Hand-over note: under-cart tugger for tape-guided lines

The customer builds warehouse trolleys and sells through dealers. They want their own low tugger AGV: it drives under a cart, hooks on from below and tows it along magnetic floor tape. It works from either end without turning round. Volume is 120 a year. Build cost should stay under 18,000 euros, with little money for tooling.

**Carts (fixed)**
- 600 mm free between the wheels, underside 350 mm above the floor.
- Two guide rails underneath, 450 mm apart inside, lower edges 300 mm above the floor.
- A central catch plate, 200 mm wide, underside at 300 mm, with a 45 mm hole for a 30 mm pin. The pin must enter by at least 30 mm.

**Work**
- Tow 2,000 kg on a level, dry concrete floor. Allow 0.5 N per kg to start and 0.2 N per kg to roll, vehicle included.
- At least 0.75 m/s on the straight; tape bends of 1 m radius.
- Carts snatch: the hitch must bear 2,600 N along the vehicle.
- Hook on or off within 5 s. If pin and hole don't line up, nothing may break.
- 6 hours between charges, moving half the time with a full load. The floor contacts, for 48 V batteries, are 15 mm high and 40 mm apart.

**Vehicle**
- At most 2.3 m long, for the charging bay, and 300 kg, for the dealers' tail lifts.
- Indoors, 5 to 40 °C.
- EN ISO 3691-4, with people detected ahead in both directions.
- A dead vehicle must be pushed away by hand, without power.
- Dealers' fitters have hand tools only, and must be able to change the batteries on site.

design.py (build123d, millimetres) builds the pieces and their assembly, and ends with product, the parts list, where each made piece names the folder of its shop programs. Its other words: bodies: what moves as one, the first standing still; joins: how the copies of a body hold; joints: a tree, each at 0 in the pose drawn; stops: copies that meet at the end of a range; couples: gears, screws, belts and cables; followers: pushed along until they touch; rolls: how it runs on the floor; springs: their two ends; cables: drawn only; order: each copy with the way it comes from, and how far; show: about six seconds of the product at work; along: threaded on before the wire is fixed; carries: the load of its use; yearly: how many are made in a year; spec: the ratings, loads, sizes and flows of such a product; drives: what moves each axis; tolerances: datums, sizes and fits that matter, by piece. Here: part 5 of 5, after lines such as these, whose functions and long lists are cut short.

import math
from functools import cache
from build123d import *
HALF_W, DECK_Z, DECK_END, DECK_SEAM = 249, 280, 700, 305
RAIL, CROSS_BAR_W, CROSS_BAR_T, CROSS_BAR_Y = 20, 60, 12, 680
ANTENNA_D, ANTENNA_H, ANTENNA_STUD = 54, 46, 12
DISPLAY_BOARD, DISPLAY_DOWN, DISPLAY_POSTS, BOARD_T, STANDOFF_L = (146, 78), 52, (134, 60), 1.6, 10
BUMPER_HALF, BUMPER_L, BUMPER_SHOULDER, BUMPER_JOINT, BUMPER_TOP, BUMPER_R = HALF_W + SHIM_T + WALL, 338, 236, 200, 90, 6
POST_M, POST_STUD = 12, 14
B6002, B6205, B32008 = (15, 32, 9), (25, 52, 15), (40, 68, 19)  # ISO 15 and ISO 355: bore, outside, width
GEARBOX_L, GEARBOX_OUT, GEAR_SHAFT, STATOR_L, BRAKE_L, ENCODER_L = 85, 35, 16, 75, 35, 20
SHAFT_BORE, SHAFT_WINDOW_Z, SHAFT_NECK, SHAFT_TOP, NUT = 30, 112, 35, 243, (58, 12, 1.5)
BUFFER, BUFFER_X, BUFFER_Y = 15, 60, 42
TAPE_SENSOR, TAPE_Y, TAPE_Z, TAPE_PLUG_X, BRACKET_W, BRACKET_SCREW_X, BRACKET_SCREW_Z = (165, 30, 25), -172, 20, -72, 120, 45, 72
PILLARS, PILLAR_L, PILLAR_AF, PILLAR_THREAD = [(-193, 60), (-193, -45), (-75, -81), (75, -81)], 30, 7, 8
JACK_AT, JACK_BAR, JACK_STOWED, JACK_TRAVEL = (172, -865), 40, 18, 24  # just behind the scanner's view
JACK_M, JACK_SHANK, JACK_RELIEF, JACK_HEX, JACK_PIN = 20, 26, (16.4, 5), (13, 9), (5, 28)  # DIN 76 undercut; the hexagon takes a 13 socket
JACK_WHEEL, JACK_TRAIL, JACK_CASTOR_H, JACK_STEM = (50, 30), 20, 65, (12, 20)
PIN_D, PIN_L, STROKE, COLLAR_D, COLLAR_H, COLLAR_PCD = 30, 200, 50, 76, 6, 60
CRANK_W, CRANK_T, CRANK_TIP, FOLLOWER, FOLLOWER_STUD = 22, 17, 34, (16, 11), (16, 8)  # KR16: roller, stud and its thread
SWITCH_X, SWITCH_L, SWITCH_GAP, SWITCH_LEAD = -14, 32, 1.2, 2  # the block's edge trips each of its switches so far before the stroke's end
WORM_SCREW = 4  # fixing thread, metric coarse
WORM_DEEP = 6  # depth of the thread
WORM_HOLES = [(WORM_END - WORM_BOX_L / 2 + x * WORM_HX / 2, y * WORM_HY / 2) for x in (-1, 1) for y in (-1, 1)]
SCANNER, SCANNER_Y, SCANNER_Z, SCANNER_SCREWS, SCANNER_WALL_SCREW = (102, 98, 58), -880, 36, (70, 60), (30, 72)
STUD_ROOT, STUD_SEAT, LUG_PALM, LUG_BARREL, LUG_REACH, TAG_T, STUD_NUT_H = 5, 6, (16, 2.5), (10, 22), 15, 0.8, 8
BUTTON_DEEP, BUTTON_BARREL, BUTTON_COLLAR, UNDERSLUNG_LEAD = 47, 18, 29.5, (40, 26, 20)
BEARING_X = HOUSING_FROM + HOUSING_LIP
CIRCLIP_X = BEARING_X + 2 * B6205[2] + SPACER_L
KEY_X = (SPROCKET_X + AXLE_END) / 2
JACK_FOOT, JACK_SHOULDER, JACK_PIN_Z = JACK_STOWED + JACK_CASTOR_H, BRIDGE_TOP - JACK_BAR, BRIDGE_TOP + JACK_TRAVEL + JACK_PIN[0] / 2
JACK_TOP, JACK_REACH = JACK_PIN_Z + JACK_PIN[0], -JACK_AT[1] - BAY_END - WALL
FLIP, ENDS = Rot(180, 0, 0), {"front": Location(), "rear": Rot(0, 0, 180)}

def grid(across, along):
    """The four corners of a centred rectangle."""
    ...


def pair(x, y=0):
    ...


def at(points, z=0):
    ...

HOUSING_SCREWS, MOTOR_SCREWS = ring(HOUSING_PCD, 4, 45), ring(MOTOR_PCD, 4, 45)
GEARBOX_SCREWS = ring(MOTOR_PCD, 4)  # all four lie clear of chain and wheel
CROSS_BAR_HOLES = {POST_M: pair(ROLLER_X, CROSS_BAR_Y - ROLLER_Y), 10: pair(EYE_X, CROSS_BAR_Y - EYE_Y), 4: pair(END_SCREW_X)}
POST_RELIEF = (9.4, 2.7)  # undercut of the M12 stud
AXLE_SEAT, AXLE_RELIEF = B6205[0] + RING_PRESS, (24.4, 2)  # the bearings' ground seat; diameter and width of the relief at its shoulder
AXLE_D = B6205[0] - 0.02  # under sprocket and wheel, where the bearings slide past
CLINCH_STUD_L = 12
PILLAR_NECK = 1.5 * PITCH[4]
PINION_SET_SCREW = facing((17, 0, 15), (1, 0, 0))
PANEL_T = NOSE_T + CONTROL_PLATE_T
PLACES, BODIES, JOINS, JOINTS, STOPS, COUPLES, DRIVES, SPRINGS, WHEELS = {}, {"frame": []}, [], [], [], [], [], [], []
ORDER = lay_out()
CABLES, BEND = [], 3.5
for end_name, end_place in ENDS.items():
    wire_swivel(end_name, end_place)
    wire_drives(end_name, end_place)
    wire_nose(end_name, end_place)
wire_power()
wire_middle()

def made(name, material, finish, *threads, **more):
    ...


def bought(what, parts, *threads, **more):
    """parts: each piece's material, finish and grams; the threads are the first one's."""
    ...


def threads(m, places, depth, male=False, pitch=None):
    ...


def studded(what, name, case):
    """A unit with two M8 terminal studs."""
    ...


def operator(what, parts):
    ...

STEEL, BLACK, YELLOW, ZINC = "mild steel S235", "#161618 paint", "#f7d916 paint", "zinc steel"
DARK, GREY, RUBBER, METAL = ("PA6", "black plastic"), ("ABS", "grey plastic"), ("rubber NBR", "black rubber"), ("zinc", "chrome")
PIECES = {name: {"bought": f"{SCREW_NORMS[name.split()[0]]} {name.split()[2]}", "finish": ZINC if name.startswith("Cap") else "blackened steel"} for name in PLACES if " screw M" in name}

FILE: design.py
for entry in [
    *(made(name, STEEL, BLACK) for name in ("Side plate", "Rail", "Bulkhead", "Battery floor", "Bridge", "End wall", "Castor shelf", "Tow web", "Pin ledge", "Door bar", "Front deck", "Middle deck", "Rear deck", "Door",
                                            "Isolator door", "Seam angle", "Bumper band", "Right skirt", "Left skirt", "Bumper tray", "Cheek", "Cross plate", "Scanner bracket")),
    made("Cross bar", STEEL, BLACK, threads(POST_M, at(CROSS_BAR_HOLES[POST_M]), CROSS_BAR_T)),
    made("Jack arm", STEEL, BLACK, threads(JACK_M, [Pos()], JACK_BAR)),
    made("Jack screw", "steel C45", "blackened steel", threads(JACK_M, [Pos(0, 0, JACK_TOP)], JACK_TOP - JACK_SHOULDER - JACK_RELIEF[1], True)),
    made("Hood", "steel DC01", YELLOW), made("Pod", "steel DC01", YELLOW), made("Nose gusset", STEEL, YELLOW),
    *(made(name, "aluminium 5052-H32", "#8b9096 paint") for name in ("Control plate", "Service plate", "Antenna plate")),
    made("Fascia", "acrylic", "#240c12 plastic"), made("Display cover", "acrylic", "clear"), made("Shim", "stainless steel 304", "stainless steel"),
    made("Display board", "FR4", "green plastic"), made("Controller board", "FR4", "green plastic"),
    made("Roller post", "steel C45", "blackened steel", threads(POST_M, [Pos(0, 0, -POST_RELIEF[1])], POST_STUD - POST_RELIEF[1], True)),
    made("Guide roller", "acetal (POM)", "#ebe6d2 plastic"), made("Cable liner", "acetal (POM)", "#ebe6d2 plastic"), made("Chain cover", "acetal (POM)", "black plastic"), made("Rocker bush", "phosphor bronze", "bronze"),
    *(made(name, "steel C45", "blackened steel") for name in ("Rocker pin", "Swivel shaft", "Wheel axle", "Pin collar", "Pin block", "Crank", "Crank shaft", "Stop bar")),
    *(made(name, STEEL, ZINC) for name in ("Swivel housing", "Wheel housing", "Axle spacer", "Wheel washer", "Pin plate", "Pin frame", "Battery strap", "Cable arm")),
    made("Tape bracket", "stainless steel 304", "stainless steel"), made("Tow pin", "hardened shaft steel", "ground steel"), made("Pin spring", "spring steel", "steel"),
    *(made(name, "aluminium 5052-H32", "aluminium") for name in ("Electrical plate", "Loop tray")), made("Crank block", "aluminium 6061-T6", "aluminium"),
    made("Pin buffer", "TPU", "#c8781e plastic"),
    {"Clinch nut": {"bought": "CLINCH M4"}, "Clip nut": {"bought": "CLINCH M5"}, "Standoff": {"bought": f"STANDOFF M3x{STANDOFF_L}"}, "Switch nut": {"bought": "ISO4035 M8x1"}},
    {"Anchor nut": {"bought": "ISO7040 M6"}, "Mount nut": {"bought": "ISO10511 M4"}, "Clinch stud": {"bought": f"STUD M4x{CLINCH_STUD_L}", "finish": "blackened steel"}},
    bought("hardened dowel pin ISO 8734 12 x 40", {"Stop dowel": ("bearing steel 100Cr6", "ground steel", 35)}),
    bought("slotted spring pin ISO 8752 5 x 28, heavy duty, 17.54 kN", {"Jack pin": ("spring steel", "blackened steel", 2.6)}),
    bought("male-female hexagon standoff M4 x 30 + 8, 7 across flats, brass", {"Pillar": ("brass", "brass", 11)},
           threads(4, [Pos(0, 0, -PILLAR_NECK)], PILLAR_THREAD - PILLAR_NECK, True), threads(4, [Pos(0, 0, PILLAR_L)], PILLAR_THREAD)),
    bought("rubber-lined P-clip DIN 3016, 20 x 12, for an M5 screw", {"Clip band": ("steel", ZINC, 7.7), "Clip rubber": ("rubber EPDM", "black rubber", 2.1)}),
    bought("serrated flange socket screw M5 x 20", {"Gearbox bolt": ("steel", ZINC, 5)}, threads(5, [Pos()], 20, True)),
    bought("serrated flange nut DIN 6923 M8", {"Stud nut": ("steel", ZINC, 7)}, threads(8, [Pos(0, 0, STUD_NUT_H)], STUD_NUT_H)),
    {f"{use} bearing {part} ring": {"bought": f"BEARING {size}"} for use, size in (("Wheel", 6205), ("Roller", 6002)) for part in ("outer", "inner")},
    bought("taper roller bearing 32008, 40 x 68 x 19", {"Swivel bearing cup": ("bearing steel 100Cr6", "ground steel", 89), "Swivel bearing cone": ("bearing steel 100Cr6", "ground steel", 181)}),
    bought("shaft seal 50 x 68 x 8, NBR", {"Swivel seal": (*RUBBER, 25)}),
    bought("self-locking shaft nut GUK M40x1.5", {"Shaft nut": ("steel", ZINC, 85)}, threads(40, [Pos(0, 0, NUT[1])], NUT[1], pitch=NUT[2])),
    bought("internal circlip DIN 472 52 x 2", {"Circlip": ("spring steel", "blackened steel", 9)}, flexible=True),
    bought("parallel key DIN 6885 A 8 x 7 x 50", {"Key": ("steel C45", "steel", 21)}),
    bought("shoulder screw ISO 7379 8 x 30, M6", {"Guide screw": ("steel", "blackened steel", 19)}, threads(6, [Pos()], 11, True)),
    bought("shoulder screw ISO 7379 8 x 25, M6", {"Anchor screw": ("steel", "blackened steel", 17)}, threads(6, [Pos()], 11, True)),
    bought("rubber buffer 15 x 15, type D, M4 stud", {"Rocker buffer": ("rubber NR", "black rubber", 6)}, threads(4, [Pos()], 10, True)),
    bought("rubber buffer mount 15 x 15 M4, two studs 10 mm", {"Rubber mount": ("rubber NR", "black rubber", 8)}, threads(4, [Pos()], 10, True), threads(4, [Pos(0, 0, BUFFER + 10)], 10, True)),
    bought("rubber grommet 40 x 32 for a 5 mm panel", {"Duct grommet": (*RUBBER, 7)}), bought("rubber grommet 20 x 16 for a 5 mm panel", {"Small grommet": (*RUBBER, 2)}),
    bought("self-adhesive EPDM sponge strip 25 x 5, cut to length", {"Battery pad": ("foam", "black rubber", 7)}),  # drawn squeezed to 3.5
    bought("self-adhesive EPDM sponge strip 25 x 3, cut to length", {"Seam gasket": ("foam", "black rubber", 7)}),  # drawn squeezed to 2
    bought("self-adhesive hard polyethylene foam strip 25 x 35, cut to length", {"Battery buffer": ("foam", "black rubber", 18)}),  # drawn squeezed to 33.5
    bought("insulating boot for an M8 battery terminal", {"Terminal boot": (*RUBBER, 9)}),
    bought("right-angle crimp lug, 16 mm2, M8", {"Cable lug": ("copper", "tin", 14)}),
    bought("snap-in cable bushing 12 x 9 for a 3 mm panel", {"Tray bush": (*DARK, 0.5)}),
    bought("roller chain 06B-1, simplex, 48 pitches, with sintered bushes that need no oil", {"Chain": ("steel", "grey steel", 187)}),
    bought("sprocket 06B-1, 30 teeth, bore 25, keyway 8", {"Wheel sprocket": ("steel C45", "steel", 500)}),
    bought("sprocket 06B-1, 15 teeth, bore 16, keyway 5", {"Pinion": ("steel C45", "steel", 160)}, threads(5, [PINION_SET_SCREW], 6.7)),
    bought("drive wheel 160 x 50, polyurethane on cast iron, bore 25 with keyway, 550 kg", {"Wheel centre": ("cast iron", "grey paint", 1900), "Tyre": ("TPU", "#c8781e plastic", 390)}),
    bought("planetary gearbox 15:1, 60 flange, 50 N m, sealed, shaft 16 in taper roller bearings for 3,200 N radial",  # the chain pulls 700 N, and 2,100 N at peak
           {"Gearbox case": ("steel", "steel", 1200), "Gearbox output": ("steel", "steel", 230), "Gearbox input": ("steel", "steel", 120)},
           threads(5, at(GEARBOX_SCREWS), 10), threads(5, [p * FLIP for p in at(MOTOR_SCREWS, -GEARBOX_L)], 12)),
    bought("brushless servo motor 48 V 400 W, 1.27 N m at 3000 rpm, with 24 V spring brake and encoder",
           {"Motor stator": ("aluminium", "black paint", 900), "Motor rotor": ("steel", "steel", 380), "Motor brake": ("steel", "grey paint", 450), "Motor encoder": ("PA6", "#a02020 plastic", 90)}),
    bought("hollow-shaft absolute safety encoder, bore 35, two channels, PL d, 24 V 1 W", {"Angle sensor case": ("aluminium", "aluminium", 110), "Angle sensor ring": ("steel", "steel", 70)}),
    bought("spring-loaded swivel castor 80 x 30, antistatic polyurethane (EN 12527, under 10 Mohm), 150 kg, spring 30 N/mm, 270 N at this height",  # earths the frame through its four screws
           {"Castor plate": ("steel", ZINC, 650), "Castor plunger": ("steel", ZINC, 380), "Castor fork": ("steel", ZINC, 330), "Castor spring": ("spring steel", "blue paint", 220), "Castor wheel": ("TPU", "#c8781e plastic", 260)}),
    bought("low swivel castor 50 x 30, nylon, 65 high, stem M12 x 20, 150 kg", {"Jack castor stem": ("steel", ZINC, 80), "Jack castor fork": ("steel", ZINC, 150), "Jack castor wheel": ("PA6", "white plastic", 60)},
           threads(JACK_STEM[0], [Pos(0, 0, JACK_CASTOR_H + JACK_STEM[1])], JACK_STEM[1], True)),
    bought("flanged plain linear bearing with pilot, PTFE lined, 30 x 45 x 72, LMF30 mounting, 19 kN static", {"Pin guide": ("aluminium", "aluminium", 260)}),
    bought("wiper ring 30 x 38 x 5, metal cased", {"Wiper": (*RUBBER, 6)}),
    bought("wrapped plain bush 20 x 23 x 20, PTFE on bronze", {"Crank bush": ("bronze", "bronze", 15)}),
    bought("worm gear motor 24 V 10 rpm, 3.5 N m, 58 x 40, shaft 8 mm", {"Worm gearbox": ("zinc alloy", "zinc alloy", 230), "Worm motor": ("nickel steel", "nickel", 160),
           "Worm tags": ("brass", "brass", 0.22), "Worm shaft": ("steel", "steel", 18.7)}, threads(WORM_SCREW, at(WORM_HOLES), WORM_DEEP)),
    bought("cam follower KR16, needle bearing, M6 stud", {"Follower stud": ("bearing steel 100Cr6", "steel", 8), "Follower roller": ("bearing steel 100Cr6", "ground steel", 11)}, threads(6, [Pos(0, 0, FOLLOWER_STUD[1] - FOLLOWER_STUD[0])], FOLLOWER_STUD[1], True)),
    bought("inductive proximity switch M8 x 1, 2 mm, 24 V 0.2 W", {"Proximity switch": ("brass", "nickel", 12)}, threads(8, [Pos(0, 0, SWITCH_L)], SWITCH_L, True, 1)),
    bought("LiFePO4 battery 12.8 V 70 Ah, 198 x 166 x 170, for series strings, with protection circuit, thermistor and BMS (shunt, balancer, isolated CANopen)", {"Battery": ("ABS", "#2b4f8c plastic", 8500)}),
    studded("fuse holder with 100 A 80 V fuse", "Fuse holder", (*DARK, 110)),
    studded("battery isolator switch 48 V 200 A, side operated, padlockable", "Isolator", ("PA6", "#b02020 plastic", 330)),
    studded("DC contactor 48 V 150 A with mirror contact, coil 24 V 4 W", "Contactor", (*DARK, 400)),
    bought("wirewound precharge resistor 47 ohm 10 W with two M8 ring terminals", {"Precharge resistor": ("ceramic", "white plastic", 14)}),
    bought("terminal fuse holder for an M8 stud, with a 10 A and a 40 A fuse, 58 V", {"Branch fuses": (*DARK, 70)}),
    bought("isolated DC converter 48 V to 24 V, 8 A, with fused input", {"Converter": ("aluminium", "aluminium", 520)}),
    bought("safety controller, two-channel, PL e, with two safe encoder inputs, relay outputs of 3 A and two brake outputs that switch and test both poles, 24 V 4 W", {"Safety controller": ("ABS", "yellow plastic", 350)}),
    bought("industrial radio modem, 24 V 3 W", {"Radio": (*GREY, 260)}), bought("sounder 85 dB, 24 V 1 W", {"Sounder": (*DARK, 110)}),
    bought("servo drive 48 V, 15 A, 40 A peak, CANopen in and out, safe torque off, encoder output, isolated brake terminals", {"Servo drive": ("aluminium", "dark grey paint", 420)}),
    bought("two-pole distribution terminal block 125 A, with a slow 20 A fuse for each outlet", {"Bus block": (*GREY, 130)}),
    bought("magnetic tape sensor 165 x 30 x 25, CANopen, 24 V 2 W", {"Tape sensor": ("aluminium", "black paint", 250)}, threads(4, at(pair(BRACKET_SCREW_X), TAPE_SENSOR[2]), 10)),
    bought("RFID tag reader 13.56 MHz, CANopen, 24 V 2 W", {"Tag reader": (*DARK, 220)}),
    bought("sprung charging collector 60 V 30 A with blocking diode, 10 travel, 20 N a shoe at half of it",
           {"Collector case": (*DARK, 220), "Collector shoe": ("copper", "copper", 270), "Collector spring": ("spring steel", "steel", 2)}),
    bought("safety laser scanner, 270 degrees, 16 fields, two encoder inputs, safe data link, 24 V 4 W", {"Scanner base": ("aluminium", "black paint", 650), "Scanner head": ("PC", "black plastic", 150)}, threads(5, at(grid(*SCANNER_SCREWS), 10), 10)),
    bought("retro-reflective photoelectric sensor, 24 V 1 W", {"Cart sensor": (*DARK, 60)}),
    bought("Micro-Fit 3.0 upright header with its keyed plug, 2-way, 5 A", {"Board socket 2-way": (*DARK, 1)}),
    bought("Micro-Fit 3.0 upright header with its keyed plug, 4-way, 5 A", {"Board socket 4-way": (*DARK, 2)}), bought("Micro-Fit 3.0 upright header with its keyed plug, 8-way, 5 A", {"Board socket 8-way": (*DARK, 3)}),
    bought("seven-segment LED digit, 1 inch, red, common cathode", {"Digit": ("PC", "#c2203c plastic", 8), "Digit segments": ("PC", "#ffe4e8 plastic", 0.1)}),
    bought("LED bar graph, amber", {"Charge bar": ("PC", "#ffc81e plastic", 3)}),
    bought("oval LED marker lamp 132 x 38, amber, 24 V 1 W", {"Marker lamp": ("acrylic", "#ee7412 plastic", 45)}),
    bought("LED floor lamp, green, 24 V 1 W", {"Floor lamp": ("PC", "#20d040 plastic", 30)}),
    bought("hole plug 19", {"Hole plug": ("PA6", "#f2d216 plastic", 1.5)}),
    bought("dome antenna 2.4 GHz with M12 stud", {"Antenna": ("ABS", "white plastic", 70)}, threads(ANTENNA_STUD, [Pos()], 18, True, 1)),
    bought("panel nut M12x1", {"Antenna nut": ("brass", "nickel", 5)}, threads(ANTENNA_STUD, [Pos(0, 0, 5)], 5, pitch=1)),
    bought("panel nut M22x1.5", {"Plug nut": (*DARK, 2)}, threads(22, [Pos(0, 0, 6)], 6, pitch=1.5)),
    bought("contact block with holder for a 22 mm operator, two poles, 24 V 3 A", {"Contact block": (*GREY, 30)}, threads(22, [Pos(0, 0, -PANEL_T)], BUTTON_BARREL, pitch=1.5)),
    bought("emergency stop legend disc 54", {"Stop legend": ("PVC", "#f5c832 plastic", 1)}),
    operator("panel socket 22 mm with cap, eight poles, 24 V 2 A", {"Pendant socket": (*DARK, 14)}),
    operator("flush push button 22 mm, white", {"White button collar": (*METAL, 22), "White button cap": ("PC", "white plastic", 2)}),
    operator("flush push button 22 mm, blue", {"Blue button collar": (*METAL, 22), "Blue button cap": ("PC", "#1e8ce0 plastic", 2)}),
    operator("emergency stop button 22 mm, 40 mm head, twist release", {"Stop button collar": (*METAL, 28), "Stop button head": ("PC", "#b42830 plastic", 14)}),
    operator("selector switch 22 mm, two positions", {"Selector collar": (*METAL, 28), "Selector knob": (*DARK, 6)}),
    operator("mushroom push button 22 mm, 40 mm head, green", {"Start button collar": (*METAL, 28), "Start button head": ("PC", "#2ea055 plastic", 10)}),
    bought("chest handle with sprung bail, plate 200 x 55", {"Handle": ("stainless steel 304", "stainless steel", 340)}),
]:
    PIECES.update(entry)

# The swivels have no motor: each bogie steers by the difference of its two wheels.
# Both bogies rock, so their wheels stay on the floor at any steering angle, and the two castors hold the body level: it heels 2 degrees at most.
# The crank has 50 N to spare against the springs: the vehicle backs off the cart's catch before it lowers the pin.
TOWING_PULL = 2600


def steer(angle):
    return {"front swivel": angle, "rear swivel": -angle}


product = {
    "name": "Two-way tunnel tugger AGV",
    "yearly": 120,
    "pieces": PIECES,
    "bodies": BODIES,
    "joins": JOINS,
    "joints": JOINTS,
    "stops": STOPS,
    "couples": COUPLES,
    "followers": [{"joint": "pin", "between": ["Pin block-1", "Follower roller-1"], "toward": 1}],
    "springs": SPRINGS,
    "drives": DRIVES,
    "rolls": {"along": [0, -1, 0], "wheels": WHEELS},
    "cables": CABLES,
    "order": ORDER,
    "tolerances": {"Wheel axle": {"features": [{"at": [0, AXLE_SEAT / 2, (BEARING_X + CIRCLIP_X) / 2], "size": "js6", "ra": 0.8}, {"at": [0, AXLE_D / 2, KEY_X], "size": "js7"}]},
                   "Wheel housing": {"features": [{"at": [0, B6205[1] / 2, (BEARING_X + CIRCLIP_X) / 2], "size": "H7"}]}},
    "carries": [{"on": ["Tow pin-1"], "newtons": TOWING_PULL, "way": [0, 1, 0]}],
    "show": [{"move": {"roll": 500, **{f"guide roller {k}": 720 if k < 3 else -720 for k in range(1, 5)}}, "seconds": 1.4},
             {"move": {"crank": 180, "crank roller": -560}, "seconds": 1},
             {"move": steer(45), "seconds": 0.9}, {"move": {**steer(0), "left castor swivel": 180, "right castor swivel": -180}, "seconds": 0.8},
             {"move": {"roll": 0}, "seconds": 1.4}, {"move": {"crank": 360, "crank roller": -1120}, "seconds": 0.8}],
    "spec": {"size": [2 * (DECK_END + BUMPER_L), None, None], "grams": 260000, "volts": 48,
             "work": [{"drive": "crank", "by": "motor", "out": "pin", "travel": STROKE, "rated": 3500}]},
}
